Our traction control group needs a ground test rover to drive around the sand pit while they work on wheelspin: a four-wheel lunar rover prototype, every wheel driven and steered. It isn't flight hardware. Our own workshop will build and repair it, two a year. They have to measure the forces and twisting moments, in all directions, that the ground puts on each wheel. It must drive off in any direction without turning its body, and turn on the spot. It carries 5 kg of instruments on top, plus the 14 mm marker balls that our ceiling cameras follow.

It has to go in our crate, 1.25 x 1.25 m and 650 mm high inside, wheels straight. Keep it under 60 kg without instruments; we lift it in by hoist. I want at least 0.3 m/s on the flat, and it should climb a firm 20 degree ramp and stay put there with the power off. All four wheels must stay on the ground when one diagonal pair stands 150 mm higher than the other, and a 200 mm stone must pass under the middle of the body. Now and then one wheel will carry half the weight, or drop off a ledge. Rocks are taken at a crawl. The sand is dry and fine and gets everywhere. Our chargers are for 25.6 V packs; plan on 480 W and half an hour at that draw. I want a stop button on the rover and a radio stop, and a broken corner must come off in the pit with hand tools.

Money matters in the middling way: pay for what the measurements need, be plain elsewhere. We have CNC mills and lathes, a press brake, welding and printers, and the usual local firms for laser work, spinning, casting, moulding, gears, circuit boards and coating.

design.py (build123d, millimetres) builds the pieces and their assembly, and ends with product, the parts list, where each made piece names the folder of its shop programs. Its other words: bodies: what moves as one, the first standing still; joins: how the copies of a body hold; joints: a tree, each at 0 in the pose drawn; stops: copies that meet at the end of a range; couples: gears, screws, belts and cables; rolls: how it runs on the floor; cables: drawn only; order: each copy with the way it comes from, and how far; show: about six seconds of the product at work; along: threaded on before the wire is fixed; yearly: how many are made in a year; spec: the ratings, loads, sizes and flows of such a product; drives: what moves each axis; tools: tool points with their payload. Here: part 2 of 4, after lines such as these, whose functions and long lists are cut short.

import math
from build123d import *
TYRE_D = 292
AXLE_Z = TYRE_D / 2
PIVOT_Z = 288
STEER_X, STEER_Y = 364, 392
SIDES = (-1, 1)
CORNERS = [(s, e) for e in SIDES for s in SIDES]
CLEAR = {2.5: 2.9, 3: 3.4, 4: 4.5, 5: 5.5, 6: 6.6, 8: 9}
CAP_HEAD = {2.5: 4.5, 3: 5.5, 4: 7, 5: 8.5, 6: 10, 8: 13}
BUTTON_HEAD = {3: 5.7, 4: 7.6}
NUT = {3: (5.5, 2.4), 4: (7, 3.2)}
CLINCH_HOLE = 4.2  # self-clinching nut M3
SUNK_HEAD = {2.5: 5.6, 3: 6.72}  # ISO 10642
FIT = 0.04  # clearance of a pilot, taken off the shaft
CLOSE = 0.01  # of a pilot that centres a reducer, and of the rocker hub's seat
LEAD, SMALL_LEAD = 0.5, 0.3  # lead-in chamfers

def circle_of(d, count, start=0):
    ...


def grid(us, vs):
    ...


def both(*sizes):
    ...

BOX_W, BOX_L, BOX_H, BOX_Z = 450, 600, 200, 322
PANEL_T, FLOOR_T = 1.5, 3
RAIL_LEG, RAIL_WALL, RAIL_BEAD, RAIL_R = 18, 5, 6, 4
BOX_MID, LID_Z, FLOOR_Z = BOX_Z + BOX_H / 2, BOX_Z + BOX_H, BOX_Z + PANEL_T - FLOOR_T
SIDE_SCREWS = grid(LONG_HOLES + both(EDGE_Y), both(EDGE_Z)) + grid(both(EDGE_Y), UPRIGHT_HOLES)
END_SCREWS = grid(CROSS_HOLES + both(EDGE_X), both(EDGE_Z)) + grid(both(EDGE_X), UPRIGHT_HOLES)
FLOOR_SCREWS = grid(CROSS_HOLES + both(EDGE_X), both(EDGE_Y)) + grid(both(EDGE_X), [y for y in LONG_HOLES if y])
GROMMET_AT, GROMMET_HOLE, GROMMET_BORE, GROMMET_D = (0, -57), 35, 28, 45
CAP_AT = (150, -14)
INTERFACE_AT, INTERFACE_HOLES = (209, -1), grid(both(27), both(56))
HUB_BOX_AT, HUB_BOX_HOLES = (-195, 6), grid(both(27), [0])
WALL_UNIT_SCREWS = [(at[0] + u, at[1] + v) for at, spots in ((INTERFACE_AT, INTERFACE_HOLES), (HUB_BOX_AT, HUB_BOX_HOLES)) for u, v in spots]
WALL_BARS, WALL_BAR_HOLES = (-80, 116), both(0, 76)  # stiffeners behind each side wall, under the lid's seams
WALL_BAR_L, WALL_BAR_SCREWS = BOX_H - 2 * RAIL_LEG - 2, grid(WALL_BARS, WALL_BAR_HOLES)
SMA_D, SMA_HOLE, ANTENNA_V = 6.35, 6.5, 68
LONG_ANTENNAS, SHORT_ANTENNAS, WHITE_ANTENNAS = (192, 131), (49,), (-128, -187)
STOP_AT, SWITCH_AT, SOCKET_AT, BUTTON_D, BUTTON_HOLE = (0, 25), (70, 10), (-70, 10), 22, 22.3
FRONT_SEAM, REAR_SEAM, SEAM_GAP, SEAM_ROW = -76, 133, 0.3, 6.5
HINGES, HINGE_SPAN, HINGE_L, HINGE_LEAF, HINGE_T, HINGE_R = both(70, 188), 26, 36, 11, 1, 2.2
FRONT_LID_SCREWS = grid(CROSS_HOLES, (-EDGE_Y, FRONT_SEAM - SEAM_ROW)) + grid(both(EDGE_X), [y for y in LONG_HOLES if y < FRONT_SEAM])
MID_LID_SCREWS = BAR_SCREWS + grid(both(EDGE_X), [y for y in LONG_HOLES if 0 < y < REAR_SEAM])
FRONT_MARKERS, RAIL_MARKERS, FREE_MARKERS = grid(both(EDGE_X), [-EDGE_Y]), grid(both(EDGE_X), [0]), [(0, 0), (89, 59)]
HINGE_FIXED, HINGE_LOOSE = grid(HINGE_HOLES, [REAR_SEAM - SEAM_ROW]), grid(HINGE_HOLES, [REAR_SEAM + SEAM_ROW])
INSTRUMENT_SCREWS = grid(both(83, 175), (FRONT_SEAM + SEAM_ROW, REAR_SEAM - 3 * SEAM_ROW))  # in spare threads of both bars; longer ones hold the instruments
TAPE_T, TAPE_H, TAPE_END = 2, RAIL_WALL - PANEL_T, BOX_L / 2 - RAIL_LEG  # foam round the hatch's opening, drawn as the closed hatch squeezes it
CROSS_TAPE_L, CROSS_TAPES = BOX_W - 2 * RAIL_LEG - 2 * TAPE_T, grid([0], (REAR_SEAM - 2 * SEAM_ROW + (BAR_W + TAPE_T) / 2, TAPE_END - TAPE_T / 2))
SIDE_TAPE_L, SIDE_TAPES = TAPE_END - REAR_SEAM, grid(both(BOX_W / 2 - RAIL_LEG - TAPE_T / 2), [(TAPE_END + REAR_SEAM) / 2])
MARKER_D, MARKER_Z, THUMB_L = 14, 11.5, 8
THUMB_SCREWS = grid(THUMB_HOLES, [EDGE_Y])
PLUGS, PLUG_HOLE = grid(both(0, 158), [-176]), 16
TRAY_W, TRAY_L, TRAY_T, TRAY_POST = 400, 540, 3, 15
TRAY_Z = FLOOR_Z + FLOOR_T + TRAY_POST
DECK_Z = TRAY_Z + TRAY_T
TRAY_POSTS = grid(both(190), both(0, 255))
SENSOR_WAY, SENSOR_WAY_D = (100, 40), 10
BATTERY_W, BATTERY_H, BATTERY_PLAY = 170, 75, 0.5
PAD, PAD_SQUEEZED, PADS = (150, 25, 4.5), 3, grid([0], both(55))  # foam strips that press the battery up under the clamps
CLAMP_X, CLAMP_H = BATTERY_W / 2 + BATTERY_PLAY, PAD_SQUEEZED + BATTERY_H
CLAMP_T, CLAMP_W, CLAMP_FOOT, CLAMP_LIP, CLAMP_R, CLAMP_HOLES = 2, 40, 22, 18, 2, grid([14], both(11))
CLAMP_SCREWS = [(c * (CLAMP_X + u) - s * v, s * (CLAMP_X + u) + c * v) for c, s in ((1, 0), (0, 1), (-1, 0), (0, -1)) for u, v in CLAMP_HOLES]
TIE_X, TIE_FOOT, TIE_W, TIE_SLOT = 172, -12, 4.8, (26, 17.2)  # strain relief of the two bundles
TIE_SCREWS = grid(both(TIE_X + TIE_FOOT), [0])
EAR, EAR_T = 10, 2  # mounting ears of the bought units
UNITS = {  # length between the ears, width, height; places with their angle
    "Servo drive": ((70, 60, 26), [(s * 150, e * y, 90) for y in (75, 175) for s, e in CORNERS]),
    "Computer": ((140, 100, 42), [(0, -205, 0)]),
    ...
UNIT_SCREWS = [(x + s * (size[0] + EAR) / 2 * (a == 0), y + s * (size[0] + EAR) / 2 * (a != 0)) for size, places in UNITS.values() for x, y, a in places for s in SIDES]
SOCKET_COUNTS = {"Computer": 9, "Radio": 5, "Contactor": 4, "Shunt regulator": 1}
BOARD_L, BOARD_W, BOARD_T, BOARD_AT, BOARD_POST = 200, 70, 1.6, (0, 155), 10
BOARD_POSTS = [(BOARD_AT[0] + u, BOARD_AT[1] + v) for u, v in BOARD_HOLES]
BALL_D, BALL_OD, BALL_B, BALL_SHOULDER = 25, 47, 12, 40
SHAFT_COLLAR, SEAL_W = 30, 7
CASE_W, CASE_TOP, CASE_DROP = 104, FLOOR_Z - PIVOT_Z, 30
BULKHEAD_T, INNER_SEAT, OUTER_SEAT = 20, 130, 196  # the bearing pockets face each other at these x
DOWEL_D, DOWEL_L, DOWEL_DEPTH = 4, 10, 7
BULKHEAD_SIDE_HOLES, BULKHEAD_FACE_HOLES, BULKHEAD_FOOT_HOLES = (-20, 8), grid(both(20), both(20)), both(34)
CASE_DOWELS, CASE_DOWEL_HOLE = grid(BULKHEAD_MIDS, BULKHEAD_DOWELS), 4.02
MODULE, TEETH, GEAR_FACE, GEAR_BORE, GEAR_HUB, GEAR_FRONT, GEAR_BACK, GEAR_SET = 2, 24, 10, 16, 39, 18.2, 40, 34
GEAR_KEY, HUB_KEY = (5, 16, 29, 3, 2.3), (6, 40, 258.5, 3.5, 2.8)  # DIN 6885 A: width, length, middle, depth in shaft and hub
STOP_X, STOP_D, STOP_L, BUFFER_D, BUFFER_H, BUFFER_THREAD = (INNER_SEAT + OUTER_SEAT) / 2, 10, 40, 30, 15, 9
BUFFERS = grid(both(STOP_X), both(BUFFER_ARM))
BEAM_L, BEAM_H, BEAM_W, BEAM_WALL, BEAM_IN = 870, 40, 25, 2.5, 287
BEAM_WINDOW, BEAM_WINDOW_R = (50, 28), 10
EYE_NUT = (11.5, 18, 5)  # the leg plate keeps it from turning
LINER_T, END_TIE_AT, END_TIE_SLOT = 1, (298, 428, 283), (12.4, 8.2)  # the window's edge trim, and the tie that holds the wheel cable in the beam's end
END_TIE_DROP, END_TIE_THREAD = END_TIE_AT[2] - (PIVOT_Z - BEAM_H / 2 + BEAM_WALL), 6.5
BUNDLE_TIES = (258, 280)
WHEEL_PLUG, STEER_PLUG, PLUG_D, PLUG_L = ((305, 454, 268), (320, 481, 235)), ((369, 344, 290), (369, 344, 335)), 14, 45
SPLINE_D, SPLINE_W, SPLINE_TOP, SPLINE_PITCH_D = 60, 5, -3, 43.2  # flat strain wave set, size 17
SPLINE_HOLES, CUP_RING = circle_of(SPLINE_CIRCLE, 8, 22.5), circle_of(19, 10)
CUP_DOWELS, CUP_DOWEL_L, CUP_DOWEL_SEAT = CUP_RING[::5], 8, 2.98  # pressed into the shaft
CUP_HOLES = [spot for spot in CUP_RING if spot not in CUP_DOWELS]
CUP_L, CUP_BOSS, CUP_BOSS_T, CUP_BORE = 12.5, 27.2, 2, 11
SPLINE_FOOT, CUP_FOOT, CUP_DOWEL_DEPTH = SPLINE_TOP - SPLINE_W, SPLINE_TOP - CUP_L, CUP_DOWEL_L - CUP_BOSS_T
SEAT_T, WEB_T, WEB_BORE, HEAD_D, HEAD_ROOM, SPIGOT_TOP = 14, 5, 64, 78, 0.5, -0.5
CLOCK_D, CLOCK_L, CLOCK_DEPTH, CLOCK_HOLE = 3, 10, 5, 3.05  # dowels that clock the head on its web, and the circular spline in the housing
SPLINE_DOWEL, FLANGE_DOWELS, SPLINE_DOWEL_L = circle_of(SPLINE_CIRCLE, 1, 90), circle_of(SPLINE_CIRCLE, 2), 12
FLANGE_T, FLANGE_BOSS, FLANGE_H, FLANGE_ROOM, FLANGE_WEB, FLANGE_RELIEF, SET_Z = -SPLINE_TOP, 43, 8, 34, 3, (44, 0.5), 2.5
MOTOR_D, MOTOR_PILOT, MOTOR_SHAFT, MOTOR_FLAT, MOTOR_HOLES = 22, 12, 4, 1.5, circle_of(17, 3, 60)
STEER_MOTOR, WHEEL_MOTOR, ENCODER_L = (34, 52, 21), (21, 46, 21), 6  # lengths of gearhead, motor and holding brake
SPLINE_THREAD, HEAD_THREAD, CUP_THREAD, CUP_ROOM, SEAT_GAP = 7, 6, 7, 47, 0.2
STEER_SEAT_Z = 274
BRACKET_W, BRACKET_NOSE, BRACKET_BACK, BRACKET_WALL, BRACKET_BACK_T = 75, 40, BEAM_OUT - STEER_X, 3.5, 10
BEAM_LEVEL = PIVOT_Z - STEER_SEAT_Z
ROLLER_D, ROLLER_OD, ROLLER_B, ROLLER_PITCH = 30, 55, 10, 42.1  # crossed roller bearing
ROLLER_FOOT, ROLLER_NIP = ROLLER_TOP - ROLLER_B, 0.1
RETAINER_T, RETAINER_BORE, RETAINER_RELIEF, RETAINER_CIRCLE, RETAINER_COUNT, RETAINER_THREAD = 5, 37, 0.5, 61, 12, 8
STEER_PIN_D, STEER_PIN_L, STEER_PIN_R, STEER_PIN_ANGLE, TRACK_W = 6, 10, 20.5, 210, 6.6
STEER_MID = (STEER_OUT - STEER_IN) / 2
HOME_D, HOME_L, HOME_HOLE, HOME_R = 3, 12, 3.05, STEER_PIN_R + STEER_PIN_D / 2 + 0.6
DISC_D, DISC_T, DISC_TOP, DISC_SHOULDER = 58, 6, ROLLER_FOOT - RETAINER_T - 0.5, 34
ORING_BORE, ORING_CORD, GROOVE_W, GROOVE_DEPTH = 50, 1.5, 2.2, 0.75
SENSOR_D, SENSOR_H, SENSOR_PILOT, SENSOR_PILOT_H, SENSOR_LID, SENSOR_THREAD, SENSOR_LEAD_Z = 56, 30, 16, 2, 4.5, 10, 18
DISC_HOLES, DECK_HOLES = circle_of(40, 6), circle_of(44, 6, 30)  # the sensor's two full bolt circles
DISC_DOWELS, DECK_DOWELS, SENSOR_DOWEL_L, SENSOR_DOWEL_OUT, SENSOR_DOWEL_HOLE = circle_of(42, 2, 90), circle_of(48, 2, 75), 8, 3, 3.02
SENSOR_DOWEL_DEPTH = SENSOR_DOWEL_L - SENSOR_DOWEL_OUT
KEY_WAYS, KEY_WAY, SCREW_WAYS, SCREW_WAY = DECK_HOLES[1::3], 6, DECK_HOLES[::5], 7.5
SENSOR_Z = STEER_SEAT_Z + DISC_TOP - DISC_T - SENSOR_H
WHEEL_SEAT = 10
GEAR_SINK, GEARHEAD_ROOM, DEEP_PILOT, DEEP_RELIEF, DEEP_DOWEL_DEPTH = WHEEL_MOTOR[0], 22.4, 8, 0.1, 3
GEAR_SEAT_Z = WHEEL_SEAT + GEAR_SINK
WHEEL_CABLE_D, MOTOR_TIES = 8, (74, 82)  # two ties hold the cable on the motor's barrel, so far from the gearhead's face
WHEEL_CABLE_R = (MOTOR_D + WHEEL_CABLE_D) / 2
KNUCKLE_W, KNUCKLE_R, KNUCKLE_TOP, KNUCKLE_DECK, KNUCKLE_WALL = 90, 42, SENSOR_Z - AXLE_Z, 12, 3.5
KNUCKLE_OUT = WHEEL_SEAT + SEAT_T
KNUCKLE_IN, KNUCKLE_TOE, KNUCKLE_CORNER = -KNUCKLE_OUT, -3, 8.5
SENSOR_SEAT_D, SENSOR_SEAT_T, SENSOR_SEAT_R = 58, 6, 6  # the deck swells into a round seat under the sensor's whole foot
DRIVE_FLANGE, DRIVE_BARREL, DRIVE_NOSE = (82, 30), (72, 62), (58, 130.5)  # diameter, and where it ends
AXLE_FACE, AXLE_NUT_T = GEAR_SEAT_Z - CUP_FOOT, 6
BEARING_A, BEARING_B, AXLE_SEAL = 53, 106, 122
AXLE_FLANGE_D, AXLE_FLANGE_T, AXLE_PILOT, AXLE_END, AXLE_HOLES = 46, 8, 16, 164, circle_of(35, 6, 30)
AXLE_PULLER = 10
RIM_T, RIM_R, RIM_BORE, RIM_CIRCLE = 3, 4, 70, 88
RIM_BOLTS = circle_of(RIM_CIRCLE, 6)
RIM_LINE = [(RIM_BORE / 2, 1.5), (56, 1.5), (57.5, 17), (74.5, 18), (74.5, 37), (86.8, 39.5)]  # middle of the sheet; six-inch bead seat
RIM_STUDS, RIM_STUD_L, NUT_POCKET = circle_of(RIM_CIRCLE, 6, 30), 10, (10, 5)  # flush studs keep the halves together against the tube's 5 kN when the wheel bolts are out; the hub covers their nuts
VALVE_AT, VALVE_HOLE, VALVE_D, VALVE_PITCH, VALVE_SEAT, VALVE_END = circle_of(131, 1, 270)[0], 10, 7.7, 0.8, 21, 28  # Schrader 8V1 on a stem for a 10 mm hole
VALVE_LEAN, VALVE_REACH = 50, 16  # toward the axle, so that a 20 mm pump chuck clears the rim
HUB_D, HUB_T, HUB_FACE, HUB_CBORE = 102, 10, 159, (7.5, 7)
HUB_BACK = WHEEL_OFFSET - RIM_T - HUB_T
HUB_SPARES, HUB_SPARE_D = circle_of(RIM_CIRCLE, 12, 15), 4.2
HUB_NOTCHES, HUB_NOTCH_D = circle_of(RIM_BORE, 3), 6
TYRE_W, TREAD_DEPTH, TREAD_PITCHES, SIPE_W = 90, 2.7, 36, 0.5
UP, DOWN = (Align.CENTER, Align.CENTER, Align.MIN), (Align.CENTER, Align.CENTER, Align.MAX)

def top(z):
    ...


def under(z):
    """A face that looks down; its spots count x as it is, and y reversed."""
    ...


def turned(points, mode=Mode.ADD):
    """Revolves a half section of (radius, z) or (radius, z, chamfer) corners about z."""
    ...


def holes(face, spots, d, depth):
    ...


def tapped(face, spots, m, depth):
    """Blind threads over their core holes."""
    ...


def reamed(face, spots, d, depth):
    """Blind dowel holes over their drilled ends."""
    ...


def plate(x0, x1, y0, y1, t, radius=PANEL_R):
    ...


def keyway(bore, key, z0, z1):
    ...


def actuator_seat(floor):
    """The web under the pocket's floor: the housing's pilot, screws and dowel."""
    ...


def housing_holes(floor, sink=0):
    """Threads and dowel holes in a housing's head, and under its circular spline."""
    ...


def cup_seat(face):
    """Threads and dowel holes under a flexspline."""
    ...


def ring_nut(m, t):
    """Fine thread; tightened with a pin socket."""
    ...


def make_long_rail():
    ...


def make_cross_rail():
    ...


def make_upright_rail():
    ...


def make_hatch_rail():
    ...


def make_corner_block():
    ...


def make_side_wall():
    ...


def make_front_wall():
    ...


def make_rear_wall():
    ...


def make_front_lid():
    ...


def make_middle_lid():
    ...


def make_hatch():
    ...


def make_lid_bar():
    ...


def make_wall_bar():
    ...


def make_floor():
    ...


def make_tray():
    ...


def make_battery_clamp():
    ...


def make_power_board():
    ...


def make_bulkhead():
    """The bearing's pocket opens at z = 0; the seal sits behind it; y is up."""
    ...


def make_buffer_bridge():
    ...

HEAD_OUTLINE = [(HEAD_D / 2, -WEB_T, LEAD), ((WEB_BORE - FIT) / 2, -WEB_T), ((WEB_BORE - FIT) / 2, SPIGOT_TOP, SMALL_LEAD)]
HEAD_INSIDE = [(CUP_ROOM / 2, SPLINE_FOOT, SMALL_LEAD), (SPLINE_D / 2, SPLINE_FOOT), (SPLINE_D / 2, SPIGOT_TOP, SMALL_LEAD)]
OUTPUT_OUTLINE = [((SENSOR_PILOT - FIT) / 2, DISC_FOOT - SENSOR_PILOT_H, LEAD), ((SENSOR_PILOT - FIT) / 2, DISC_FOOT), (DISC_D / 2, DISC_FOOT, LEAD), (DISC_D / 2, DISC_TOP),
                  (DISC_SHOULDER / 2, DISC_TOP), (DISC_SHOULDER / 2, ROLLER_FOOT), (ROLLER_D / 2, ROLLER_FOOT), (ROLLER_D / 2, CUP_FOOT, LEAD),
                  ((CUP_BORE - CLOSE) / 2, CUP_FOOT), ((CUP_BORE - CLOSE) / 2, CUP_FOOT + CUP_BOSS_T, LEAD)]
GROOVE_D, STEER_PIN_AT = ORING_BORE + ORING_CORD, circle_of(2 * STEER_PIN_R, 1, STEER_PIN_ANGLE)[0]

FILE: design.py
def make_steering_output():
    with BuildPart() as part:
        turned([(0, OUTPUT_OUTLINE[0][1]), *OUTPUT_OUTLINE, (0, OUTPUT_OUTLINE[-1][1])])
        with BuildSketch(top(DISC_TOP)):
            Circle((GROOVE_D + GROOVE_W) / 2)
            Circle((GROOVE_D - GROOVE_W) / 2, mode=Mode.SUBTRACT)
        extrude(amount=-GROOVE_DEPTH, mode=Mode.SUBTRACT)
        holes(top(DISC_TOP), DISC_HOLES, 4, DISC_T)
        holes(top(DISC_TOP), [STEER_PIN_AT], STEER_PIN_D, DISC_T)
        holes(top(DISC_TOP), DISC_DOWELS[:1], CLOCK_D, DISC_T)
        cup_seat(top(CUP_FOOT))
    return part.part


# ---- wheel drive
KNUCKLE_EAVE = KNUCKLE_TOP - KNUCKLE_DECK


def knuckle_outline(wall, height):
    """A round foot with tangents up to the deck's corners."""
    r, half = KNUCKLE_R - wall, KNUCKLE_W / 2 - wall
    angle = math.atan2(height, half) - math.acos(r / math.hypot(half, height))
    x, y = r * math.cos(angle), r * math.sin(angle)
    with BuildSketch() as outline:
        with BuildLine():
            Polyline((x, y), (half, height), (-half, height), (-x, y))
            ThreePointArc((-x, y), (0, -r), (x, y))
        make_face()
        if wall:
            fillet(outline.vertices().group_by(Axis.Y)[-1], KNUCKLE_CORNER)
    return outline.sketch


def sensor_seat():
    """The round seat, blended into the deck's two edges; x runs along the axle."""
    with BuildSketch() as outline:
        Rectangle(KNUCKLE_OUT - KNUCKLE_IN, SENSOR_SEAT_D + 2)
        Circle(SENSOR_SEAT_D / 2)
        fillet([v for v in outline.vertices() if abs(abs(v.X) - KNUCKLE_OUT) < 0.01 and abs(v.Y) < SENSOR_SEAT_D / 2], SENSOR_SEAT_R)
    return outline.sketch


def make_knuckle():
    deck = Plane.ZX.offset(KNUCKLE_TOP)
    with BuildPart() as part:
        extrude(knuckle_outline(0, KNUCKLE_TOP), amount=KNUCKLE_OUT, both=True)
        with BuildSketch(Plane.YZ):
            Polygon((KNUCKLE_EAVE, KNUCKLE_IN), (-KNUCKLE_R, KNUCKLE_TOE), (-KNUCKLE_R, KNUCKLE_IN), align=None)
        extrude(amount=KNUCKLE_W, both=True, mode=Mode.SUBTRACT)
        extrude(Pos(0, 0, WHEEL_SEAT) * knuckle_outline(KNUCKLE_WALL, KNUCKLE_EAVE), amount=WHEEL_SEAT - KNUCKLE_IN, dir=(0, 0, -1), mode=Mode.SUBTRACT)
        extrude(deck * sensor_seat(), amount=SENSOR_SEAT_T, dir=-deck.z_dir)
        holes(top(KNUCKLE_OUT), [(0, 0)], HEAD_D + 2 * HEAD_ROOM, SEAT_T - WEB_T)
        actuator_seat(under(WHEEL_SEAT))
        holes(deck, [(0, 0)], SENSOR_PILOT, SENSOR_PILOT_H + LEAD)
        holes(deck, DECK_HOLES, CLEAR[4], KNUCKLE_DECK)
        reamed(deck, DECK_DOWELS[:1], CLOCK_D, SENSOR_DOWEL_DEPTH)
        holes(Plane.ZX, KEY_WAYS, KEY_WAY, KNUCKLE_R)
        holes(Plane.ZX.offset(KNUCKLE_EAVE), SCREW_WAYS, SCREW_WAY, KNUCKLE_EAVE + KNUCKLE_R)
    return part.part


def outward(outline, seat=WHEEL_SEAT):
    """From the stack's frame to the axle's."""
    return [(r, seat - z, *chamfer) for r, z, *chamfer in reversed(outline)]


DRIVE_START = WHEEL_SEAT - SPIGOT_TOP
DRIVE_OUTLINE = [*outward(HEAD_OUTLINE), (HEAD_D / 2, KNUCKLE_OUT + SEAT_GAP), (DRIVE_FLANGE[0] / 2, KNUCKLE_OUT + SEAT_GAP), (DRIVE_FLANGE[0] / 2, DRIVE_FLANGE[1], 1),
                 (DRIVE_BARREL[0] / 2, DRIVE_FLANGE[1], 1.5), (DRIVE_BARREL[0] / 2, DRIVE_BARREL[1], 1), (DRIVE_NOSE[0] / 2, DRIVE_BARREL[1]), (DRIVE_NOSE[0] / 2, DRIVE_NOSE[1], 1)]
DRIVE_INSIDE = [*outward(HEAD_INSIDE[2:]), *outward(HEAD_INSIDE[:2], GEAR_SEAT_Z), (BALL_OD / 2, BEARING_A + BALL_B), (BALL_SHOULDER / 2, BEARING_A + BALL_B),
                (BALL_SHOULDER / 2, BEARING_B), (BALL_OD / 2, BEARING_B), (BALL_OD / 2, DRIVE_NOSE[1], LEAD)]


def make_drive_housing():
    with BuildPart() as part:
        turned(DRIVE_OUTLINE + DRIVE_INSIDE[::-1])
        housing_holes(under(WHEEL_SEAT), GEAR_SINK)
    return part.part


def make_axle_nut():
    return ring_nut(BALL_D, AXLE_NUT_T)


AXLE_START = AXLE_FACE - CUP_BOSS_T
AXLE_OUTLINE = [((CUP_BORE - CLOSE) / 2, AXLE_START, LEAD), ((CUP_BORE - CLOSE) / 2, AXLE_FACE), (BALL_D / 2, AXLE_FACE, LEAD), (BALL_D / 2, BEARING_B + BALL_B), (SHAFT_COLLAR / 2, BEARING_B + BALL_B, LEAD),
                (SHAFT_COLLAR / 2, HUB_BACK - AXLE_FLANGE_T), (AXLE_FLANGE_D / 2, HUB_BACK - AXLE_FLANGE_T), (AXLE_FLANGE_D / 2, HUB_BACK, LEAD), ((AXLE_PILOT - FIT) / 2, HUB_BACK), ((AXLE_PILOT - FIT) / 2, AXLE_END, LEAD)]


def make_axle():
    with BuildPart() as part:
        turned([(0, AXLE_START), *AXLE_OUTLINE, (0, AXLE_END)])
        cup_seat(under(AXLE_FACE))
        holes(top(HUB_BACK), AXLE_HOLES, 4, AXLE_FLANGE_T)
        tapped(top(AXLE_END), [(0, 0)], 6, AXLE_PULLER)
    return part.part


SPACER_BORE, SPACER_L = 26, BEARING_B - BEARING_A - BALL_B


def make_bearing_spacer():
    with BuildPart() as part:
        Cylinder(SHAFT_COLLAR / 2, SPACER_L, align=UP)
        holes(top(SPACER_L), [(0, 0)], SPACER_BORE, SPACER_L)
    return part.part


HUB_OUTLINE = [(HUB_D / 2, HUB_BACK, LEAD), (HUB_D / 2, HUB_BACK + HUB_T, LEAD), (RIM_BORE / 2 - 0.15, HUB_BACK + HUB_T), (RIM_BORE / 2 - 0.15, HUB_FACE, 1)]
HUB_INSIDE = [(AXLE_PILOT / 2, HUB_BACK, LEAD), (AXLE_PILOT / 2, HUB_FACE)]


def make_wheel_hub():
    with BuildPart() as part:
        turned(HUB_OUTLINE + HUB_INSIDE[::-1])
        holes(top(HUB_FACE), AXLE_HOLES, CLEAR[4], HUB_FACE - HUB_BACK)
        holes(top(HUB_FACE), AXLE_HOLES, *HUB_CBORE)
        holes(top(HUB_BACK + HUB_T), RIM_BOLTS, 6, HUB_T)
        holes(top(HUB_BACK + HUB_T), HUB_SPARES, HUB_SPARE_D, HUB_T)
        holes(top(HUB_BACK + HUB_T), RIM_STUDS, *NUT_POCKET)
        holes(top(HUB_FACE), HUB_NOTCHES, HUB_NOTCH_D, HUB_FACE - HUB_BACK - HUB_T)
    return part.part


def rim_section():
    with BuildSketch() as section:
        with BuildLine() as middle:
            FilletPolyline(*RIM_LINE, radius=RIM_R)
        trace(middle.line, line_width=RIM_T)
    return section.sketch


def rim(outer):
    with BuildPart() as part:
        revolve(Plane.XZ * rim_section(), axis=Axis.Z)
        holes(top(RIM_T), RIM_BOLTS, CLEAR[6], RIM_T)
        holes(top(RIM_T), RIM_STUDS, 4 if outer else CLEAR[4], RIM_T)
        if outer:
            holes(top(TYRE_W / 2), [VALVE_AT], VALVE_HOLE, TYRE_W / 2)
    return part.part


def make_inner_rim():
    return rim(False)


def make_outer_rim():
    return rim(True)


# ---- bought: tyre
def tread_blocks():
    """One pitch, laid flat as (along, across): a zigzag rib, two swept blocks and four shoulder blocks; each is its outline, and then its sipes."""
    pitch, rise, swing = math.pi * TYRE_D / TREAD_PITCHES, 8, 1.8
    zigzag = [(0.3, -swing), (rise, swing), (pitch / 2, swing), (pitch / 2 + rise, -swing), (pitch - 0.3, -swing)]
    rib = [(u, v - 3.2) for u, v in zigzag] + [(u, v + 3.2) for u, v in reversed(zigzag)]
    swept = [(1.2, 4.4), *[(u, v + 5.8) for u, v in zigzag[1:4]], (pitch - 1.2, 4), (pitch + 5.3, 12), (pitch + 8, 21.3), (10.2, 21.3), (7.7, 12)]
    sipes = [[(6, 13), (33, 13)], [(13, 6), (18, 22)], [(20.5, 3), (26, 22)]]
    shoulders = [[[(u, 23), (u + pitch / 2 - 1.6, 23), (u + pitch / 2 + 0.4, 46), (u + 2, 46)], [(u + 6, 25), (u + 6.5, 32)]] for u in (9.9, 9.9 + pitch / 2)]
    return [[rib, [(6.5, -3), (15, 5.5)]]] + [b for half in [[swept, *sipes], *shoulders] for b in (half, [[(rise - u, -v) for u, v in line] for line in half])]


def make_tyre():
    r, w, base = TYRE_D / 2, TYRE_W / 2, TYRE_D / 2 - TREAD_DEPTH
    tread = [(r, 7.9), (r - 1.6, 22.2), (r - 3.8, 31), (r - 8, 38), (r - 13, 41.2)]
    floor = [(base, 8.3), (base - 1.6, 22.2), (base - 5, 33), (base - 11, 40.5)]  # of the grooves
    with BuildPart() as skin:  # the layer that the blocks are cut from
        half = tread + floor[::-1]
        turned(half + [(a, -b) for a, b in reversed(half)])
    blocks = []
    for outline, *sipes in tread_blocks():
        middle = sum(u for u, v in outline) / len(outline)
        with BuildPart() as block:
            with BuildSketch(Plane.YZ.offset(r - 22)):
                corners, *lines = [[Vector((u - middle) * 0.97, v) for u, v in line] for line in (outline, *sipes)]
                Polygon(*corners, align=None)
                for a, b in lines:
                    with Locations((a + b) / 2):
                        Rectangle((b - a).length, SIPE_W, rotation=math.degrees(math.atan2(b.Y - a.Y, b.X - a.X)), mode=Mode.SUBTRACT)
            extrude(amount=24, dir=(1, 0, 0))
            add(Rot(0, 0, 180) * skin.part, mode=Mode.INTERSECT)
        blocks += [Rot(0, 0, math.degrees(middle / r) + 360 * k / TREAD_PITCHES + 2) * solid for solid in block.solids() for k in range(TREAD_PITCHES)]
    with BuildPart() as part:
        with BuildSketch(Plane.XZ) as carcass:
            with BuildLine():
                Polyline(*floor[::-1], *[(a, -b) for a, b in floor])
                for s in SIDES:
                    ThreePointArc((floor[-1][0], s * floor[-1][1]), (110, s * w), (86.5, s * 39))
                Polyline((86.5, 39), *RIM_LINE[4:1:-1], (56.5, 6), (56.5, -6), *[(a, -b) for a, b in RIM_LINE[2:5]], (86.5, -39))
            make_face()
            add([rim_section(), mirror(rim_section(), Plane.XZ, mode=Mode.PRIVATE)], mode=Mode.SUBTRACT)
            with Locations((108, 0)):
                RectangleRounded(52, 2 * w - 16, 22, mode=Mode.SUBTRACT)  # the air in the tube
        revolve(carcass.sketch.faces().sort_by(SortBy.AREA)[-1], axis=Axis.Z)
        with Locations((*VALVE_AT, 12)):
            Cylinder(VALVE_HOLE / 2 - 0.3, VALVE_SEAT - 12, align=UP)
            Cylinder(VALVE_D / 2, VALVE_END - 12, align=UP)
    return part.solid().fuse(*blocks, glue=True)


def make_valve_bend():
    """Its swivel nut screws on the tube's stem; it leans toward +y and ends in a cap."""
    nut = VALVE_END - VALVE_SEAT
    with BuildPart() as part:
        turned([(VALVE_D / 2, 0.5), (5, 0.5), (5, nut + 1, LEAD), (0, nut + 1), (0, nut), (VALVE_D / 2, nut)])
        with Locations(Pos(0, 0, nut + 3.2) * Rot(-VALVE_LEAN, 0, 0)):
            Sphere(3.1)
            Cylinder(3, VALVE_REACH - 8, align=UP)
            with Locations((0, 0, VALVE_REACH)):
                Cylinder(4.5, 8, align=DOWN)
    return part.part


# ---- bought: gears, bearings, seals, motors, sensors
def mitre_gear(keyed):
    """Its apex is the origin; a tooth stands on +x."""
    r, c = MODULE * TEETH / 2, math.sqrt(0.5)
    inner = 1 - GEAR_FACE * c / r
    root = (r - 1.25 * MODULE * c, r + 1.25 * MODULE * c)
    with BuildPart() as tooth:
        for f in (1, inner):
            with BuildSketch(Plane(origin=(r * f, 0, r * f), x_dir=(0, 1, 0), z_dir=(-c, 0, -c))):
                with BuildLine():
                    for s in SIDES:
                        ThreePointArc((s * 1.87 * f, -2.05 * f), (s * 1.49 * f, 0), (s * 0.67 * f, MODULE * f))
                    Line((-0.67 * f, MODULE * f), (0.67 * f, MODULE * f))
                    Polyline((-1.87 * f, -2.05 * f), (-1.87 * f, -3 * f), (1.87 * f, -3 * f), (1.87 * f, -2.05 * f))
                make_face()
        loft(ruled=True)
    with BuildPart() as part:
        turned([(GEAR_BORE / 2, GEAR_FRONT, LEAD), (root[0] * inner - 0.3, GEAR_FRONT), (root[0] * inner - 0.2, root[1] * inner - 0.2), (root[0] + 0.2, root[1] + 0.2),
                (GEAR_HUB / 2, 29), (GEAR_HUB / 2, GEAR_BACK, LEAD), (GEAR_BORE / 2, GEAR_BACK, LEAD)])
        with PolarLocations(0, TEETH):
            add(tooth.part)
        if keyed:
            keyway(GEAR_BORE, GEAR_KEY, GEAR_FRONT - 1, GEAR_BACK)
            holes(Plane.YZ.offset(GEAR_HUB / 2), [(0, GEAR_SET)], 5, GEAR_HUB / 2 - GEAR_BORE / 2)
    return part.part


def make_side_gear():
    return mitre_gear(True)


def make_spider_gear():
    return mitre_gear(False)


def revolved(*points):
    with BuildPart() as part:
        turned(list(points))
    return part.part


def ring(bore, d, h, z=0):
    return revolved((bore / 2, z), (d / 2, z), (d / 2, z + h), (bore / 2, z + h))


def make_ball_inner():
    return revolved((BALL_D / 2, 0, 0.3), (16, 0), (16, BALL_B), (BALL_D / 2, BALL_B, 0.3))


def make_ball_outer():
    return revolved((16.1, 0.3), (20, 0.3), (20, 0), (BALL_OD / 2, 0, 0.3), (BALL_OD / 2, BALL_B, 0.3), (20, BALL_B), (20, BALL_B - 0.3), (16.1, BALL_B - 0.3))


def make_roller_outer():
    p, h, c = ROLLER_PITCH / 2 + 0.25, 2.7, ROLLER_B / 2
    return revolved((p, 0), (ROLLER_OD / 2, 0, LEAD), (ROLLER_OD / 2, ROLLER_B, LEAD), (p, ROLLER_B), (p, c + h), (p + h, c), (p, c - h))


def make_roller_inner():
    p, h, c = ROLLER_PITCH / 2, 2.7, ROLLER_B / 2  # the row of rollers is one ridge on this ring
    return revolved((ROLLER_D / 2, 0, LEAD), (p - 0.25, 0), (p - 0.25, c - h), (p, c - h), (p + h, c), (p, c + h), (p - 0.25, c + h), (p - 0.25, ROLLER_B), (ROLLER_D / 2, ROLLER_B, LEAD))


def lip_seal(d, od):
    """The air side is z = 0."""
    r, big = d / 2, od / 2
    return revolved((big, 0, LEAD), (big, SEAL_W, LEAD), (big - 2, SEAL_W), (big - 2, 2), (r + 2.1, 2), (r + 2.5, 5.6), (r + 1.6, 6.6), (r, 5), (r + 1.2, 1.6), (r, 0.7), (r, 0.3), (r + 1.5, 0))


def make_buffer():
    return revolved((0, -BUFFER_H), (BUFFER_D / 2, -BUFFER_H), (BUFFER_D / 2, 0), (2, 0), (2, -BUFFER_THREAD), (0, -BUFFER_THREAD))


def make_o_ring():
    with BuildPart() as part:
        Torus(GROOVE_D / 2, ORING_CORD / 2)
    return part.part


def make_circular_spline():
    with BuildPart() as part:  # the fine teeth are drawn as smooth faces
        turned([(SPLINE_PITCH_D / 2, SPLINE_FOOT), ((SPLINE_D - CLOSE) / 2, SPLINE_FOOT, 0.3), ((SPLINE_D - CLOSE) / 2, SPLINE_TOP, 0.3), (SPLINE_PITCH_D / 2, SPLINE_TOP)])
        holes(top(SPLINE_TOP), SPLINE_HOLES, CLEAR[3], SPLINE_W)
        holes(top(SPLINE_TOP), SPLINE_DOWEL, CLOCK_HOLE, SPLINE_W)
    return part.part


def make_flexspline():
    # the wave generator presses it oval into the circular spline; it is drawn round
    r, b, z = SPLINE_PITCH_D / 2 - 0.15, CUP_BOSS / 2, CUP_FOOT
    with BuildPart() as part:
        turned([(CUP_BORE / 2, z), (b, z), (b, z + 0.8), (r - 0.3, z + 0.8, 1), (r - 0.3, SPLINE_FOOT - 0.5), (r, SPLINE_FOOT), (r, SPLINE_TOP), (r - 0.8, SPLINE_TOP),
                (r - 0.8, z + 1.3, 0.8), (b, z + 1.3), (b, z + CUP_BOSS_T), (CUP_BORE / 2, z + CUP_BOSS_T)])
        holes(top(z + CUP_BOSS_T), CUP_HOLES, CLEAR[3], CUP_BOSS_T)
        holes(top(z + CUP_BOSS_T), CUP_DOWELS, CLOCK_HOLE, CUP_BOSS_T)
    return part.part


def make_wave_generator():
    r, low, high, hub = SPLINE_PITCH_D / 2 - 1.1, SPLINE_FOOT + 0.3, SPLINE_TOP - 0.3, FLANGE_H - FLANGE_WEB - 0.3
    with BuildPart() as part:
        turned([(MOTOR_SHAFT / 2, low), (r, low, 0.3), (r, high), (r - 1.5, high), (r - 1.5, high - 1), (r - 4, high - 1), (r - 4, high), (9, high), (9, high + 3), (5.5, high + 3), (5.5, hub),
                (MOTOR_SHAFT / 2, hub)])  # its Oldham hub is drawn in one with it
        holes(Plane.YZ.offset(5.5), [(0, SET_Z)], 3, 5.5)
    return part.part


def gear_motor(lengths, tab):
    """Its face is z = 0; the lead's tab stands out of the encoder's cap toward +x."""
    r, cap = MOTOR_D / 2, sum(lengths)
    end = cap + ENCODER_L
    seams = [(r - depth, sum(lengths[:k]) + dz) for k in range(1, len(lengths)) for depth, dz in ((0, -0.4), (0.4, 0), (0, 0.4))]
    with BuildPart() as part:
        turned([(MOTOR_SHAFT / 2 + 0.1, -2), ((MOTOR_PILOT - CLOSE) / 2, -2, 0.3), ((MOTOR_PILOT - CLOSE) / 2, 0), (r, 0, 0.3), *seams,
                (r, cap), (r - 0.7, cap), (r - 0.7, end, 1), (4.5, end), (4.5, end + 2.5, 0.5), (0, end + 2.5), (0, 8), (MOTOR_SHAFT / 2 + 0.1, 8)])
        holes(under(0), MOTOR_HOLES, 2.5, 5)
        with Locations((0, 0, cap + 0.5)):
            Box(r + tab, 9, ENCODER_L - 2, align=(Align.MIN, Align.CENTER, Align.MIN))
    return part.part


def make_motor_shaft():
    with BuildPart() as part:
        turned([(0, -16), (MOTOR_SHAFT / 2, -16, 0.3), (MOTOR_SHAFT / 2, 7.9), (0, 7.9)])
        with Locations((MOTOR_FLAT, 0, -3)):
            Box(2, MOTOR_SHAFT, 14, align=(Align.MIN, Align.CENTER, Align.MAX), mode=Mode.SUBTRACT)
    return part.part


def make_force_sensor():
    """Its lead leaves toward +y."""
    r = SENSOR_D / 2
    with BuildPart() as part:
        turned([(0, -SENSOR_PILOT_H), ((SENSOR_PILOT - FIT) / 2, -SENSOR_PILOT_H, LEAD), ((SENSOR_PILOT - FIT) / 2, 0), (r, 0, LEAD), (r, 9), (r - 0.4, 9.3), (r, 9.6), (r, SENSOR_H, LEAD),
                (SENSOR_PILOT / 2, SENSOR_H, LEAD), (SENSOR_PILOT / 2, SENSOR_H - 3), (0, SENSOR_H - 3)])
        holes(under(0), DISC_HOLES, CLEAR[4], SENSOR_H)
        holes(under(0), DISC_HOLES, 7.6, SENSOR_H - SENSOR_LID)
        holes(under(0), DECK_HOLES, 4, SENSOR_THREAD)
        for z, spots in ((SENSOR_H, DISC_DOWELS), (SENSOR_DOWEL_OUT + LEAD, DECK_DOWELS)):
            holes(top(z), spots, SENSOR_DOWEL_HOLE, SENSOR_DOWEL_OUT + LEAD)
        with BuildSketch(Plane.ZX.offset(r - 1)):
            with Locations((SENSOR_LEAD_Z, 0)):
                Circle(3.5)
        extrude(amount=7)  # the lead's keyed plug
    return part.part


def make_angle_sensor_case():
    with BuildPart() as part:
        plate(-25, 25, -25, 25, 9, 5)
        holes(top(9), [(0, 0)], 36, 9)
        holes(top(9), BULKHEAD_FACE_HOLES, CLEAR[4], 9)
    return part.part


def make_angle_sensor_rotor():
    with BuildPart() as part:
        turned([(BALL_D / 2, 1), (17.5, 1), (17.5, 17, LEAD), (BALL_D / 2, 17)])
        holes(Plane.YZ.offset(17.5), [(0, 13)], 4, 17.5)
    return part.part


# ---- bought: electrics and fittings
def make_battery():
    with BuildPart() as part:
        Box(BATTERY_W, BATTERY_W, BATTERY_H, align=UP)
        fillet(part.edges(), 3)
        with Locations(*grid(both(50), [60])):
            with Locations((0, 0, BATTERY_H)):
                Cylinder(7, 8, align=UP)  # shrouded terminals
    return part.part


def make_battery_pad():
    with BuildPart() as part:
        Box(*PAD, align=UP)
    return part.part


def make_cable_tie():
    """A tie, drawn closed round the bundle, on its raised mount."""
    height = BOX_MID + GROMMET_AT[1] - DECK_Z
    with BuildPart() as part:
        plate(TIE_FOOT - 5, 5, -6, 6, EAR_T, 2)
        holes(top(EAR_T), [(TIE_FOOT, 0)], CLEAR[3], EAR_T)
        Box(10, 12, height - TIE_SLOT[1] / 2 - 0.5, align=UP)
        with BuildSketch(Plane.YZ):
            with Locations((0, height)):
                SlotOverall(*[size + 2.6 for size in TIE_SLOT])
                SlotOverall(*TIE_SLOT, mode=Mode.SUBTRACT)
        extrude(amount=TIE_W / 2, both=True)
    return part.part


def tie(slot, width):
    """A tie, drawn closed, about z; its head stands toward +y."""
    with BuildPart() as part:
        with BuildSketch():
            SlotOverall(slot[0] + 2, slot[1] + 2)
            with Locations((0, slot[1] / 2 + 2.5)):
                Rectangle(4, 4)
            SlotOverall(*slot, mode=Mode.SUBTRACT)
        extrude(amount=width / 2, both=True)
    return part.part


def make_end_tie():
    """A tie on a raised mount that is screwed to the tube's floor."""
    with BuildPart() as part:
        add(tie(END_TIE_SLOT, TIE_W))
        with Locations((0, -END_TIE_DROP, 0)):
            Box(10, END_TIE_DROP - END_TIE_SLOT[1] / 2 - 0.5, 10, align=(Align.CENTER, Align.MIN, Align.CENTER))
        holes(Plane.XZ.offset(END_TIE_DROP), [(0, 0)], 3, END_TIE_THREAD)
    return part.part


def make_motor_tie():
    """A tie, drawn closed round the motor's barrel and the cable, which lies on it toward +x."""
    lean = math.degrees(math.acos((MOTOR_D - WHEEL_CABLE_D) / 2 / WHEEL_CABLE_R))
    with BuildPart() as part:
        with BuildSketch():
            with Locations((WHEEL_CABLE_R + WHEEL_CABLE_D / 2 + 2, 0)):
                Rectangle(3, 4)
            for grow, mode in ((2, Mode.ADD), (0, Mode.SUBTRACT)):
                barrel, lead = [[Vector(x, 0) + Vector(*circle_of(d + grow, 1, a)[0]) for a in (lean, crown, -lean)] for x, d, crown in ((0, MOTOR_D, 180), (WHEEL_CABLE_R, WHEEL_CABLE_D, 0))]
                with BuildLine():
                    ThreePointArc(*barrel)
                    ThreePointArc(*lead)
                    Line(barrel[0], lead[0])
                    Line(barrel[2], lead[2])
                make_face(mode=mode)
        extrude(amount=TIE_W / 2, both=True)
    return part.part


def make_window_liner():
    """Edge trim round the beam's window; the beam's outer face is z = 0."""
    (w, h), r = BEAM_WINDOW, BEAM_WINDOW_R
    with BuildPart() as part:
        for grow, amount in ((2.5, LINER_T), (0, -BEAM_WALL)):
            with BuildSketch():
                RectangleRounded(w + 2 * grow, h + 2 * grow, r + grow)
                RectangleRounded(w - 2 * LINER_T, h - 2 * LINER_T, r - LINER_T, mode=Mode.SUBTRACT)
            extrude(amount=amount)
    return part.part


def hatch_tape(length):
    with BuildPart() as part:
        Box(length, TAPE_T, TAPE_H, align=DOWN)
    return part.part


FOAM_PLUG_L = 9


def make_grommet_plug():
    """Foam round the six leads in a side wall's grommet, slit to each hole; y is up."""
    with BuildPart() as part:
        Cylinder(GROMMET_BORE / 2, FOAM_PLUG_L, align=UP)
        for spots, d in ((grid(both(4.6), [4.6]), WHEEL_CABLE_D), (grid(both(4.6), [-4.6]), 7), (grid(both(11), [0]), 4)):
            holes(top(FOAM_PLUG_L), spots, d, FOAM_PLUG_L)
    return part.part


def inline_plug(bore):
    """Plug and socket, mated and locked, on their cable."""
    r, mid = PLUG_D / 2, PLUG_L / 2
    return revolved((bore / 2, 0), (r - 0.7, 0, 0.7), (r - 0.7, mid - 7), (r, mid - 7), (r, mid + 7), (r - 0.7, mid + 7), (r - 0.7, PLUG_L, 0.7), (bore / 2, PLUG_L))


def sockets(length, count=3):
    return [0.9 * length * (k - (count - 1) / 2) / count for k in range(count)]


def unit(name):
    """A cased module with two ears and keyed sockets on top."""
    length, width, height = UNITS[name][0]
    with BuildPart() as part:
        plate(-length / 2 - EAR, length / 2 + EAR, -width / 2, width / 2, EAR_T, 2)
        Box(length, width, height, align=UP)
        chamfer(part.edges().group_by(Axis.Z)[-1], 1.5)
        holes(top(EAR_T), grid(both((length + EAR) / 2), [0]), CLEAR[3], EAR_T)
        with Locations(*[(u, 0, height) for u in sockets(length, SOCKET_COUNTS.get(name, 3))]):
            Box(9, 14, 7, align=UP)
            with Locations((0, 7, 2)):
                Box(3, 2, 4, align=UP)
    return part.part


def wall_unit(length, height, spots):
    with BuildPart() as part:
        Box(length, height, 24, align=UP)
        chamfer(part.edges().group_by(Axis.Z)[-1], 1.5)
        holes(under(0), spots, 3, 7)
        with Locations(*[(u, 0, 24) for u in sockets(length)]):
            Box(9, 14, 7, align=UP)
    return part.part


def grommet(hole, bore, d, h, t):
    return revolved((bore / 2, h, h / 3), (d / 2, h, h / 2), (d / 2, 0), (hole / 2, 0), (hole / 2, -t), (hole / 2 + 0.8 * h, -t), (hole / 2, -t - 0.8 * h), (bore / 2, -t - 0.8 * h))


def blind_plug(hole, d, h):
    return revolved((0, h), (d / 2 - h, h), (d / 2, h / 3), (d / 2, 0), (hole / 2, 0), (hole / 2, -PANEL_T), (hole / 2 + 1, -PANEL_T), (hole / 2 - 0.5, -PANEL_T - 2.5), (hole / 2 - 2, -PANEL_T - 2.5), (hole / 2 - 2, 0), (0, 0))


def make_marker():
    with BuildPart() as part:
        turned([(0, -6), (1.5, -6), (1.5, 0), (6, 0), (6, 2), (2.5, 3), (2.5, 7), (0, 7)])
        with Locations((0, 0, MARKER_Z)):
            Sphere(MARKER_D / 2)
    return part.part


def antenna(d, offset, height):
    """An elbow whip on an SMA bulkhead socket; z leaves the wall, y is up."""
    with BuildPart() as part:
        turned([(0, -8), (SMA_D / 2, -8), (SMA_D / 2, 0), (5, 0), (5, offset + 5, 1.5), (0, offset + 5)])
        with BuildSketch(Plane.ZX):
            with Locations((offset, 0)):
                Circle(d / 2)
        extrude(amount=height)
        fillet(part.edges().group_by(Axis.Y)[-1], d / 2 - 0.5)
    return part.part


FITTING_DEPTH, FITTING_THREAD, CONTACTS_DEPTH, CONTACTS_L = 42, 13, 47, 38


def panel_fitting(*head):
    """A 22 mm panel fitting: its head, and the threaded body behind the wall."""
    return revolved((0, -FITTING_DEPTH), (9.5, -FITTING_DEPTH), (9.5, -FITTING_THREAD), (BUTTON_D / 2, -FITTING_THREAD), (BUTTON_D / 2, 0), *head)

def make_stop_button():
    return revolved((0, -FITTING_THREAD), (BUTTON_D / 2, -FITTING_THREAD), (BUTTON_D / 2, 0), (14.75, 0), (14.75, 11, 1), (9, 11), (9, 20), (15, 20, 1), (15, 39, 5), (0, 39))


def make_stop_contacts():
    with BuildPart() as part:
        with Locations((0, 0, -FITTING_THREAD)):
            Box(29.5, 29.5, 6, align=DOWN)
            Box(20, CONTACTS_L, CONTACTS_DEPTH - FITTING_THREAD, align=DOWN)
    return part.part


def make_main_switch():
    with BuildPart() as part:
        add(panel_fitting((14.5, 0), (14.5, 10, 1), (0, 10)))
        with Locations((0, 0, 10)):
            Box(7, 26, 14, align=UP)
    return part.part


def hinge_leaf(side):
    """The pin lies along x; the fixed leaf (side -1) has the two outer knuckles and the pin, the other the middle one."""
    third = HINGE_L / 3
    with BuildPart() as part:
        plate(-HINGE_L / 2, HINGE_L / 2, *sorted((side * (HINGE_R + 0.2), side * HINGE_LEAF)), HINGE_T, 0.5)
        for x, length in ([(0, third - 0.2)] if side > 0 else [(-third, third), (third, third)]):
            with Locations((x, 0, HINGE_R)):
                Cylinder(HINGE_R, length, rotation=(0, 90, 0))
            with Locations((x, side * HINGE_R, 0)):
                Box(length, 2 * HINGE_R - 1, HINGE_T, align=UP)
        with Locations((0, 0, HINGE_R)):
            Cylinder(1 + 0.05 * (side > 0), 2 * third, rotation=(0, 90, 0), mode=Mode.SUBTRACT if side > 0 else Mode.ADD)
        holes(top(HINGE_T), grid(both(HINGE_SPAN / 2), [side * SEAM_ROW]), CLEAR[3], HINGE_T)
    return part.part


def make_eye_bolt():
    with BuildPart() as part:
        turned([(0, -10), (2.5, -10), (2.5, 0), (6, 0), (6, 2), (3.5, 5), (0, 5)])
        with Locations((0, 0, 13.5)):
            Torus(9, 2, rotation=(0, 90, 0))
    return part.part


# ---- bought: fasteners
def socket_screw(m, length, head, height):
    with BuildPart() as part:
        turned([(0, -length), (m / 2, -length, 0.1 * m), *head, (0, height)])
        with BuildSketch(top(height)):
            RegularPolygon(0.33 * m, 6, major_radius=False)
        extrude(amount=-0.45 * m, mode=Mode.SUBTRACT)
    return part.part


def cap_screw(m, length):
    return socket_screw(m, length, [(m / 2, 0), (CAP_HEAD[m] / 2, 0), (CAP_HEAD[m] / 2, m, 0.1 * m)], m)


def button_screw(m, length):
    r = BUTTON_HEAD[m] / 2
    return socket_screw(m, length, [(m / 2, 0), (r, 0), (r, 0.08 * m), (0.8 * r, 0.35 * m), (0.45 * r, 0.55 * m)], 0.55 * m)


def sunk_screw(m, length):
    return socket_screw(m, length, [(m / 2, (m - SUNK_HEAD[m]) / 2), (SUNK_HEAD[m] / 2, 0)], 0)


def make_clinch_nut():
    return revolved((1.5, -0.9), (CLINCH_HOLE / 2, -0.9), (CLINCH_HOLE / 2, 0), (3.15, 0), (3.15, 1.5), (1.5, 1.5))


def set_screw(m, length):
    return socket_screw(m, length, [(m / 2, 0)], 0)


def hexagon(m, flats, height, stud=0):
    with BuildPart() as part:
        with BuildSketch():
            RegularPolygon(flats / 2, 6, major_radius=False)
        extrude(amount=height)
        holes(top(height), [(0, 0)], m, height - 2 * bool(stud))
        if stud:
            Cylinder(m / 2, stud, align=DOWN)
    return part.part


def make_eye_nut():
    width, length, t = EYE_NUT
    with BuildPart() as part:
        plate(-width / 2, width / 2, -length / 2, length / 2, t, 1)
        holes(top(t), [(0, 0)], 5, t)
    return part.part


def dowel(d, length):
    return revolved((0, 0), (d / 2, 0, d / 10), (d / 2, length, d / 10), (0, length))


def key(bore, size):
    """Lies in its seat on +x of a shaft along z."""
    with BuildPart() as part:
        with BuildSketch(Plane.YZ.offset(bore / 2 - size[3])):
            with Locations((0, size[2])):
                SlotOverall(size[1], size[0], rotation=90)
        extrude(amount=size[0])
    return part.part


# ---- places
def frame(origin, z, x):
    return Plane(origin=origin, x_dir=x, z_dir=z).location


def on(places, spots, z=0, turn=Location()):
    return [p * Pos(u, v, z) * turn for p in places for u, v in spots]


def at(places, z=0, turn=Location()):
    return on(places, [(0, 0)], z, turn)


WORLD, FLIP, RADIAL = [Location()], Rot(180, 0, 0), Rot(0, 90, 0)
SIDE_FRAMES = [Rot(0, 0, 90 - 90 * s) for s in SIDES]
SHAFTS = [p * frame((0, 0, PIVOT_Z), (1, 0, 0), (0, 1, 0)) for p in SIDE_FRAMES]
SPIDERS = [frame((0, 0, PIVOT_Z), (0, e, 0), (-e, 0, 0)) for e in SIDES]
BEAMS = [p * Pos(BEAM_IN + BEAM_W / 2, 0, PIVOT_Z) for p in SIDE_FRAMES]
CORNER_FRAMES = [Pos(s * STEER_X, e * STEER_Y) * Rot(0, 0, 90 - 90 * s) for s, e in CORNERS]
STEER_SEATS = at(CORNER_FRAMES, STEER_SEAT_Z)
AXLES = [p * frame((0, 0, AXLE_Z), (1, 0, 0), (0, 1, 0)) for p in CORNER_FRAMES]
HEADS, STACKS = [STEER_SEATS + at(AXLES, z, FLIP) for z in (WHEEL_SEAT, GEAR_SEAT_Z)]
MOTORS = [p * Rot(0, 0, -90 * s * e) for p, (s, e) in zip(STEER_SEATS, CORNERS)] + at(STACKS[4:], 0, Rot(0, 0, -90))
SENSORS = [Pos(s * STEER_X, e * STEER_Y, SENSOR_Z) for s, e in CORNERS]
BRACKET_BACKS = [p * frame((BRACKET_BACK, 0, BEAM_LEVEL), (-1, 0, 0), (0, -1, 0)) for p in STEER_SEATS]
RETAINERS = [p * Pos(0, 0, ROLLER_FOOT) * Rot(0, 0, STEER_PIN_ANGLE + s * e * STEER_MID) * FLIP for p, (s, e) in zip(STEER_SEATS, CORNERS)]
HOME_SWITCHES = on(RETAINERS, [(HOME_R, 0)], RETAINER_T / 2, RADIAL)
BULKHEADS = at(SHAFTS, INNER_SEAT, Rot(0, 180, 0)) + at(SHAFTS, OUTER_SEAT)
ANGLE_SENSOR = at(BULKHEADS[1:2], BULKHEAD_T)
BALL_BEARINGS = at(SHAFTS, INNER_SEAT - BALL_B) + at(SHAFTS, OUTER_SEAT) + at(AXLES, BEARING_A) + at(AXLES, BEARING_B)
FRONT, REAR = [[frame((0, e * BOX_L / 2, BOX_MID), (0, e, 0), (-e, 0, 0))] for e in SIDES]
WALLS_OUT = [frame((s * BOX_W / 2, 0, BOX_MID), (s, 0, 0), (0, s, 0)) for s in SIDES]
ANTENNAS = on(REAR, grid(LONG_ANTENNAS + SHORT_ANTENNAS + WHITE_ANTENNAS, [ANTENNA_V]))
QUADRANTS = grid(SIDES, SIDES)


def on_walls(spots, z=0, turn=Location()):
    return [p * Pos(s * u, v, z) * turn for p, s in zip(WALLS_OUT, SIDES) for u, v in spots]


def on_deck(name):
    return [Pos(x, y, DECK_Z) * Rot(0, 0, a) for x, y, a in UNITS[name][1]]


def mirrored(point):
    """A point of the rear left corner, at all four."""
    return [Vector(s * point[0], e * point[1], point[2]) for s, e in CORNERS]


def plug_places(ends):
    return [Plane(origin=a, z_dir=b - a).location for a, b in zip(*map(mirrored, ends))]


def edge(origin, a, b):
    """A rail or block whose legs point along a and b."""
    return frame(origin, Vector(a).cross(Vector(b)), a)


def corner_block(s, e, h):
    a, b = ((-s, 0, 0), (0, -e, 0))[::-s * e * h]
    return edge((s * BOX_W / 2, e * BOX_L / 2, BOX_MID + h * BOX_H / 2), a, b)


CROSS_RAILS = [edge((0, e * BOX_L / 2, BOX_MID + h * BOX_H / 2), (0, -e, 0), (0, 0, -h)) for h, e in QUADRANTS]

if __name__ == "__main__":
    def copies(piece, places):
        return [place * piece for place in places]

    assembly = Compound(children=[
        *copies(make_floor(), at(WORLD, FLOOR_Z)),  # Floor
        *copies(make_long_rail(), [edge((s * BOX_W / 2, 0, BOX_MID + h * BOX_H / 2), (-s, 0, 0), (0, 0, -h)) for h, s in QUADRANTS]),  # Long rail
        *copies(make_cross_rail(), CROSS_RAILS[:3]),  # Cross rail
        *copies(make_hatch_rail(), CROSS_RAILS[3:]),  # Hatch rail
        *copies(make_clinch_nut(), on(WORLD, THUMB_SCREWS, LID_Z - RAIL_WALL, FLIP)),  # Hatch nut
        *copies(make_upright_rail(), [edge((s * BOX_W / 2, e * BOX_L / 2, BOX_MID), (-s, 0, 0), (0, -e, 0)) for s, e in CORNERS]),  # Upright rail
        *copies(make_corner_block(), [corner_block(s, e, h) for h in SIDES for s, e in CORNERS]),  # Corner block
        *copies(make_side_wall(), [frame((x, 0, BOX_MID), (1, 0, 0), (0, 1, 0)) for x in (-BOX_W / 2, BOX_W / 2 - PANEL_T)]),  # Side wall
        *copies(make_front_wall(), at(FRONT, -PANEL_T)),  # Front wall
        *copies(make_rear_wall(), at(REAR, -PANEL_T)),  # Rear wall
        *copies(make_front_lid(), at(WORLD, LID_Z - PANEL_T)),  # Front lid
        *copies(make_middle_lid(), at(WORLD, LID_Z - PANEL_T)),  # Middle lid
        *copies(make_hatch(), at(WORLD, LID_Z - PANEL_T)),  # Hatch
        *copies(make_lid_bar(), on(WORLD, [(0, FRONT_SEAM), (0, REAR_SEAM - 2 * SEAM_ROW)], LID_Z - PANEL_T)),  # Lid bar
        *copies(button_screw(3, 8), on(WORLD, FLOOR_SCREWS, FLOOR_Z, FLIP)),  # Floor screw
        *copies(button_screw(3, 6), on_walls(SIDE_SCREWS) + on(FRONT + REAR, END_SCREWS)),  # Wall screw
        *copies(button_screw(3, 6), on(WORLD, FRONT_LID_SCREWS + MID_LID_SCREWS, LID_Z)),  # Lid screw
        *copies(button_screw(3, 6), on(WORLD, INSTRUMENT_SCREWS, LID_Z)),  # Instrument screw
        *copies(hatch_tape(SIDE_TAPE_L), on(WORLD, SIDE_TAPES, LID_Z - PANEL_T, Rot(0, 0, 90))),  # Hatch side tape
        *copies(hatch_tape(CROSS_TAPE_L), on(WORLD, CROSS_TAPES, LID_Z - PANEL_T)),  # Hatch cross tape
        *copies(hinge_leaf(-1), on(WORLD, grid(HINGES, [REAR_SEAM]), LID_Z)),  # Hinge fixed leaf
        *copies(hinge_leaf(1), on(WORLD, grid(HINGES, [REAR_SEAM]), LID_Z)),  # Hinge moving leaf
        *copies(button_screw(3, 6), on(WORLD, HINGE_FIXED + HINGE_LOOSE, LID_Z + HINGE_T)),  # Hinge screw
        *copies(hexagon(3, *NUT[3]), on(WORLD, HINGE_LOOSE + FREE_MARKERS, LID_Z - PANEL_T, FLIP)),  # Lid nut
        *copies(revolved((0, -THUMB_L), (1.5, -THUMB_L), (1.5, 0), (3, 0), (3, 5), (4, 5), (4, 9, 0.5), (0, 9)), on(WORLD, THUMB_SCREWS, LID_Z)),  # Thumb screw
        *copies(make_marker(), on(WORLD, FRONT_MARKERS + RAIL_MARKERS + FREE_MARKERS, LID_Z)),  # Marker
        *copies(blind_plug(PLUG_HOLE, 22, 2), on(WORLD, PLUGS, LID_Z)),  # Lid plug
        *copies(blind_plug(GROMMET_HOLE, GROMMET_D, 2.5), on(FRONT, [CAP_AT])),  # Front cap
        *copies(grommet(GROMMET_HOLE, GROMMET_BORE, GROMMET_D, 3, PANEL_T), on_walls([GROMMET_AT])),  # Grommet
        *copies(make_grommet_plug(), on_walls([GROMMET_AT], -5)),  # Grommet plug
        *copies(grommet(SENSOR_WAY_D, 6, 15, 2, FLOOR_T), on(WORLD, [SENSOR_WAY], FLOOR_Z + FLOOR_T) + on(WORLD, [SENSOR_WAY], DECK_Z)),  # Floor grommet
        *copies(antenna(8.5, 30, 74), ANTENNAS[:2]),  # Long antenna
        *copies(antenna(6, 12, 57), ANTENNAS[2:3]),  # Short antenna
        *copies(antenna(5, 28, 58), ANTENNAS[3:]),  # White antenna
        *copies(hexagon(SMA_D, 8, 2), at(ANTENNAS, -PANEL_T, FLIP)),  # Antenna nut
        *copies(make_stop_button(), on(REAR, [STOP_AT])),  # Stop button
        *copies(make_stop_contacts(), on(REAR, [STOP_AT])),  # Stop contacts
        *copies(make_main_switch(), on(REAR, [SWITCH_AT])),  # Main switch
        *copies(panel_fitting((14, 0), (14, 12, 1), (0, 12)), on(REAR, [SOCKET_AT])),  # Charging socket
        *copies(hexagon(BUTTON_D, 27, 5), on(REAR, [STOP_AT, SWITCH_AT, SOCKET_AT], -PANEL_T, FLIP)),  # Panel nut
        *copies(wall_unit(66, 124, INTERFACE_HOLES), on_walls([INTERFACE_AT], -PANEL_T, FLIP)),  # Sensor interface
        *copies(wall_unit(66, 40, HUB_BOX_HOLES), on_walls([HUB_BOX_AT], -PANEL_T, FLIP)),  # Bus hub
        *copies(button_screw(3, 6), on_walls(WALL_UNIT_SCREWS)),  # Wall unit screw
        *copies(make_wall_bar(), on_walls(grid(WALL_BARS, [0]), -PANEL_T)),  # Wall bar
        *copies(button_screw(3, 6), on_walls(WALL_BAR_SCREWS)),  # Wall bar screw
        *copies(hexagon(4, 7, TRAY_POST), on(WORLD, TRAY_POSTS, FLOOR_Z + FLOOR_T)),  # Tray post
        *copies(button_screw(4, 8), on(WORLD, TRAY_POSTS, FLOOR_Z, FLIP) + on(WORLD, TRAY_POSTS, DECK_Z)),  # Post screw
        *copies(make_tray(), at(WORLD, TRAY_Z)),  # Tray
        *copies(make_battery_pad(), on(WORLD, PADS, DECK_Z)),  # Battery pad
        *copies(make_battery(), at(WORLD, DECK_Z + PAD_SQUEEZED)),  # Battery
        *copies(make_battery_clamp(), [Rot(0, 0, 90 * k) * Pos(CLAMP_X, 0, DECK_Z) for k in range(4)]),  # Battery clamp
        *copies(make_cable_tie(), on(SIDE_FRAMES, [(TIE_X, 0)], DECK_Z)),  # Cable tie
        *copies(tie(TIE_SLOT, TIE_W), [p * frame((x, 0, BOX_MID + GROMMET_AT[1]), (1, 0, 0), (0, 1, 0)) for p in SIDE_FRAMES for x in BUNDLE_TIES]),  # Bundle tie
        *copies(unit("Servo drive"), on_deck("Servo drive")),  # Servo drive
        *copies(unit("Computer"), on_deck("Computer")),  # Computer
        *copies(unit("Inertial unit"), on_deck("Inertial unit")),  # Inertial unit
        *copies(unit("Converter"), on_deck("Converter")),  # Converter
        *copies(unit("Contactor"), on_deck("Contactor")),  # Contactor
        *copies(unit("Main fuse"), on_deck("Main fuse")),  # Main fuse
        *copies(unit("Radio"), on_deck("Radio")),  # Radio
        *copies(unit("Stop receiver"), on_deck("Stop receiver")),  # Stop receiver
        *copies(unit("Shunt regulator"), on_deck("Shunt regulator")),  # Shunt regulator
        *copies(cap_screw(3, 6), on(WORLD, UNIT_SCREWS + TIE_SCREWS, DECK_Z + EAR_T) + on(WORLD, CLAMP_SCREWS, DECK_Z + CLAMP_T)),  # Tray screw
        *copies(hexagon(3, 5.5, BOARD_POST, 6), on(WORLD, BOARD_POSTS, DECK_Z)),  # Board post
        *copies(make_power_board(), on(WORLD, [BOARD_AT], DECK_Z + BOARD_POST)),  # Power board
        *copies(button_screw(3, 6), on(WORLD, BOARD_POSTS, DECK_Z + BOARD_POST + BOARD_T)),  # Board screw
        *copies(make_bulkhead(), BULKHEADS),  # Bulkhead
        *copies(dowel(DOWEL_D, DOWEL_L), on(SPIDERS, CASE_DOWELS, CASE_W / 2 - DOWEL_DEPTH)),  # Case dowel
        *copies(make_buffer_bridge(), on(WORLD, BUFFERS, FLOOR_Z + FLOOR_T)),  # Buffer bridge
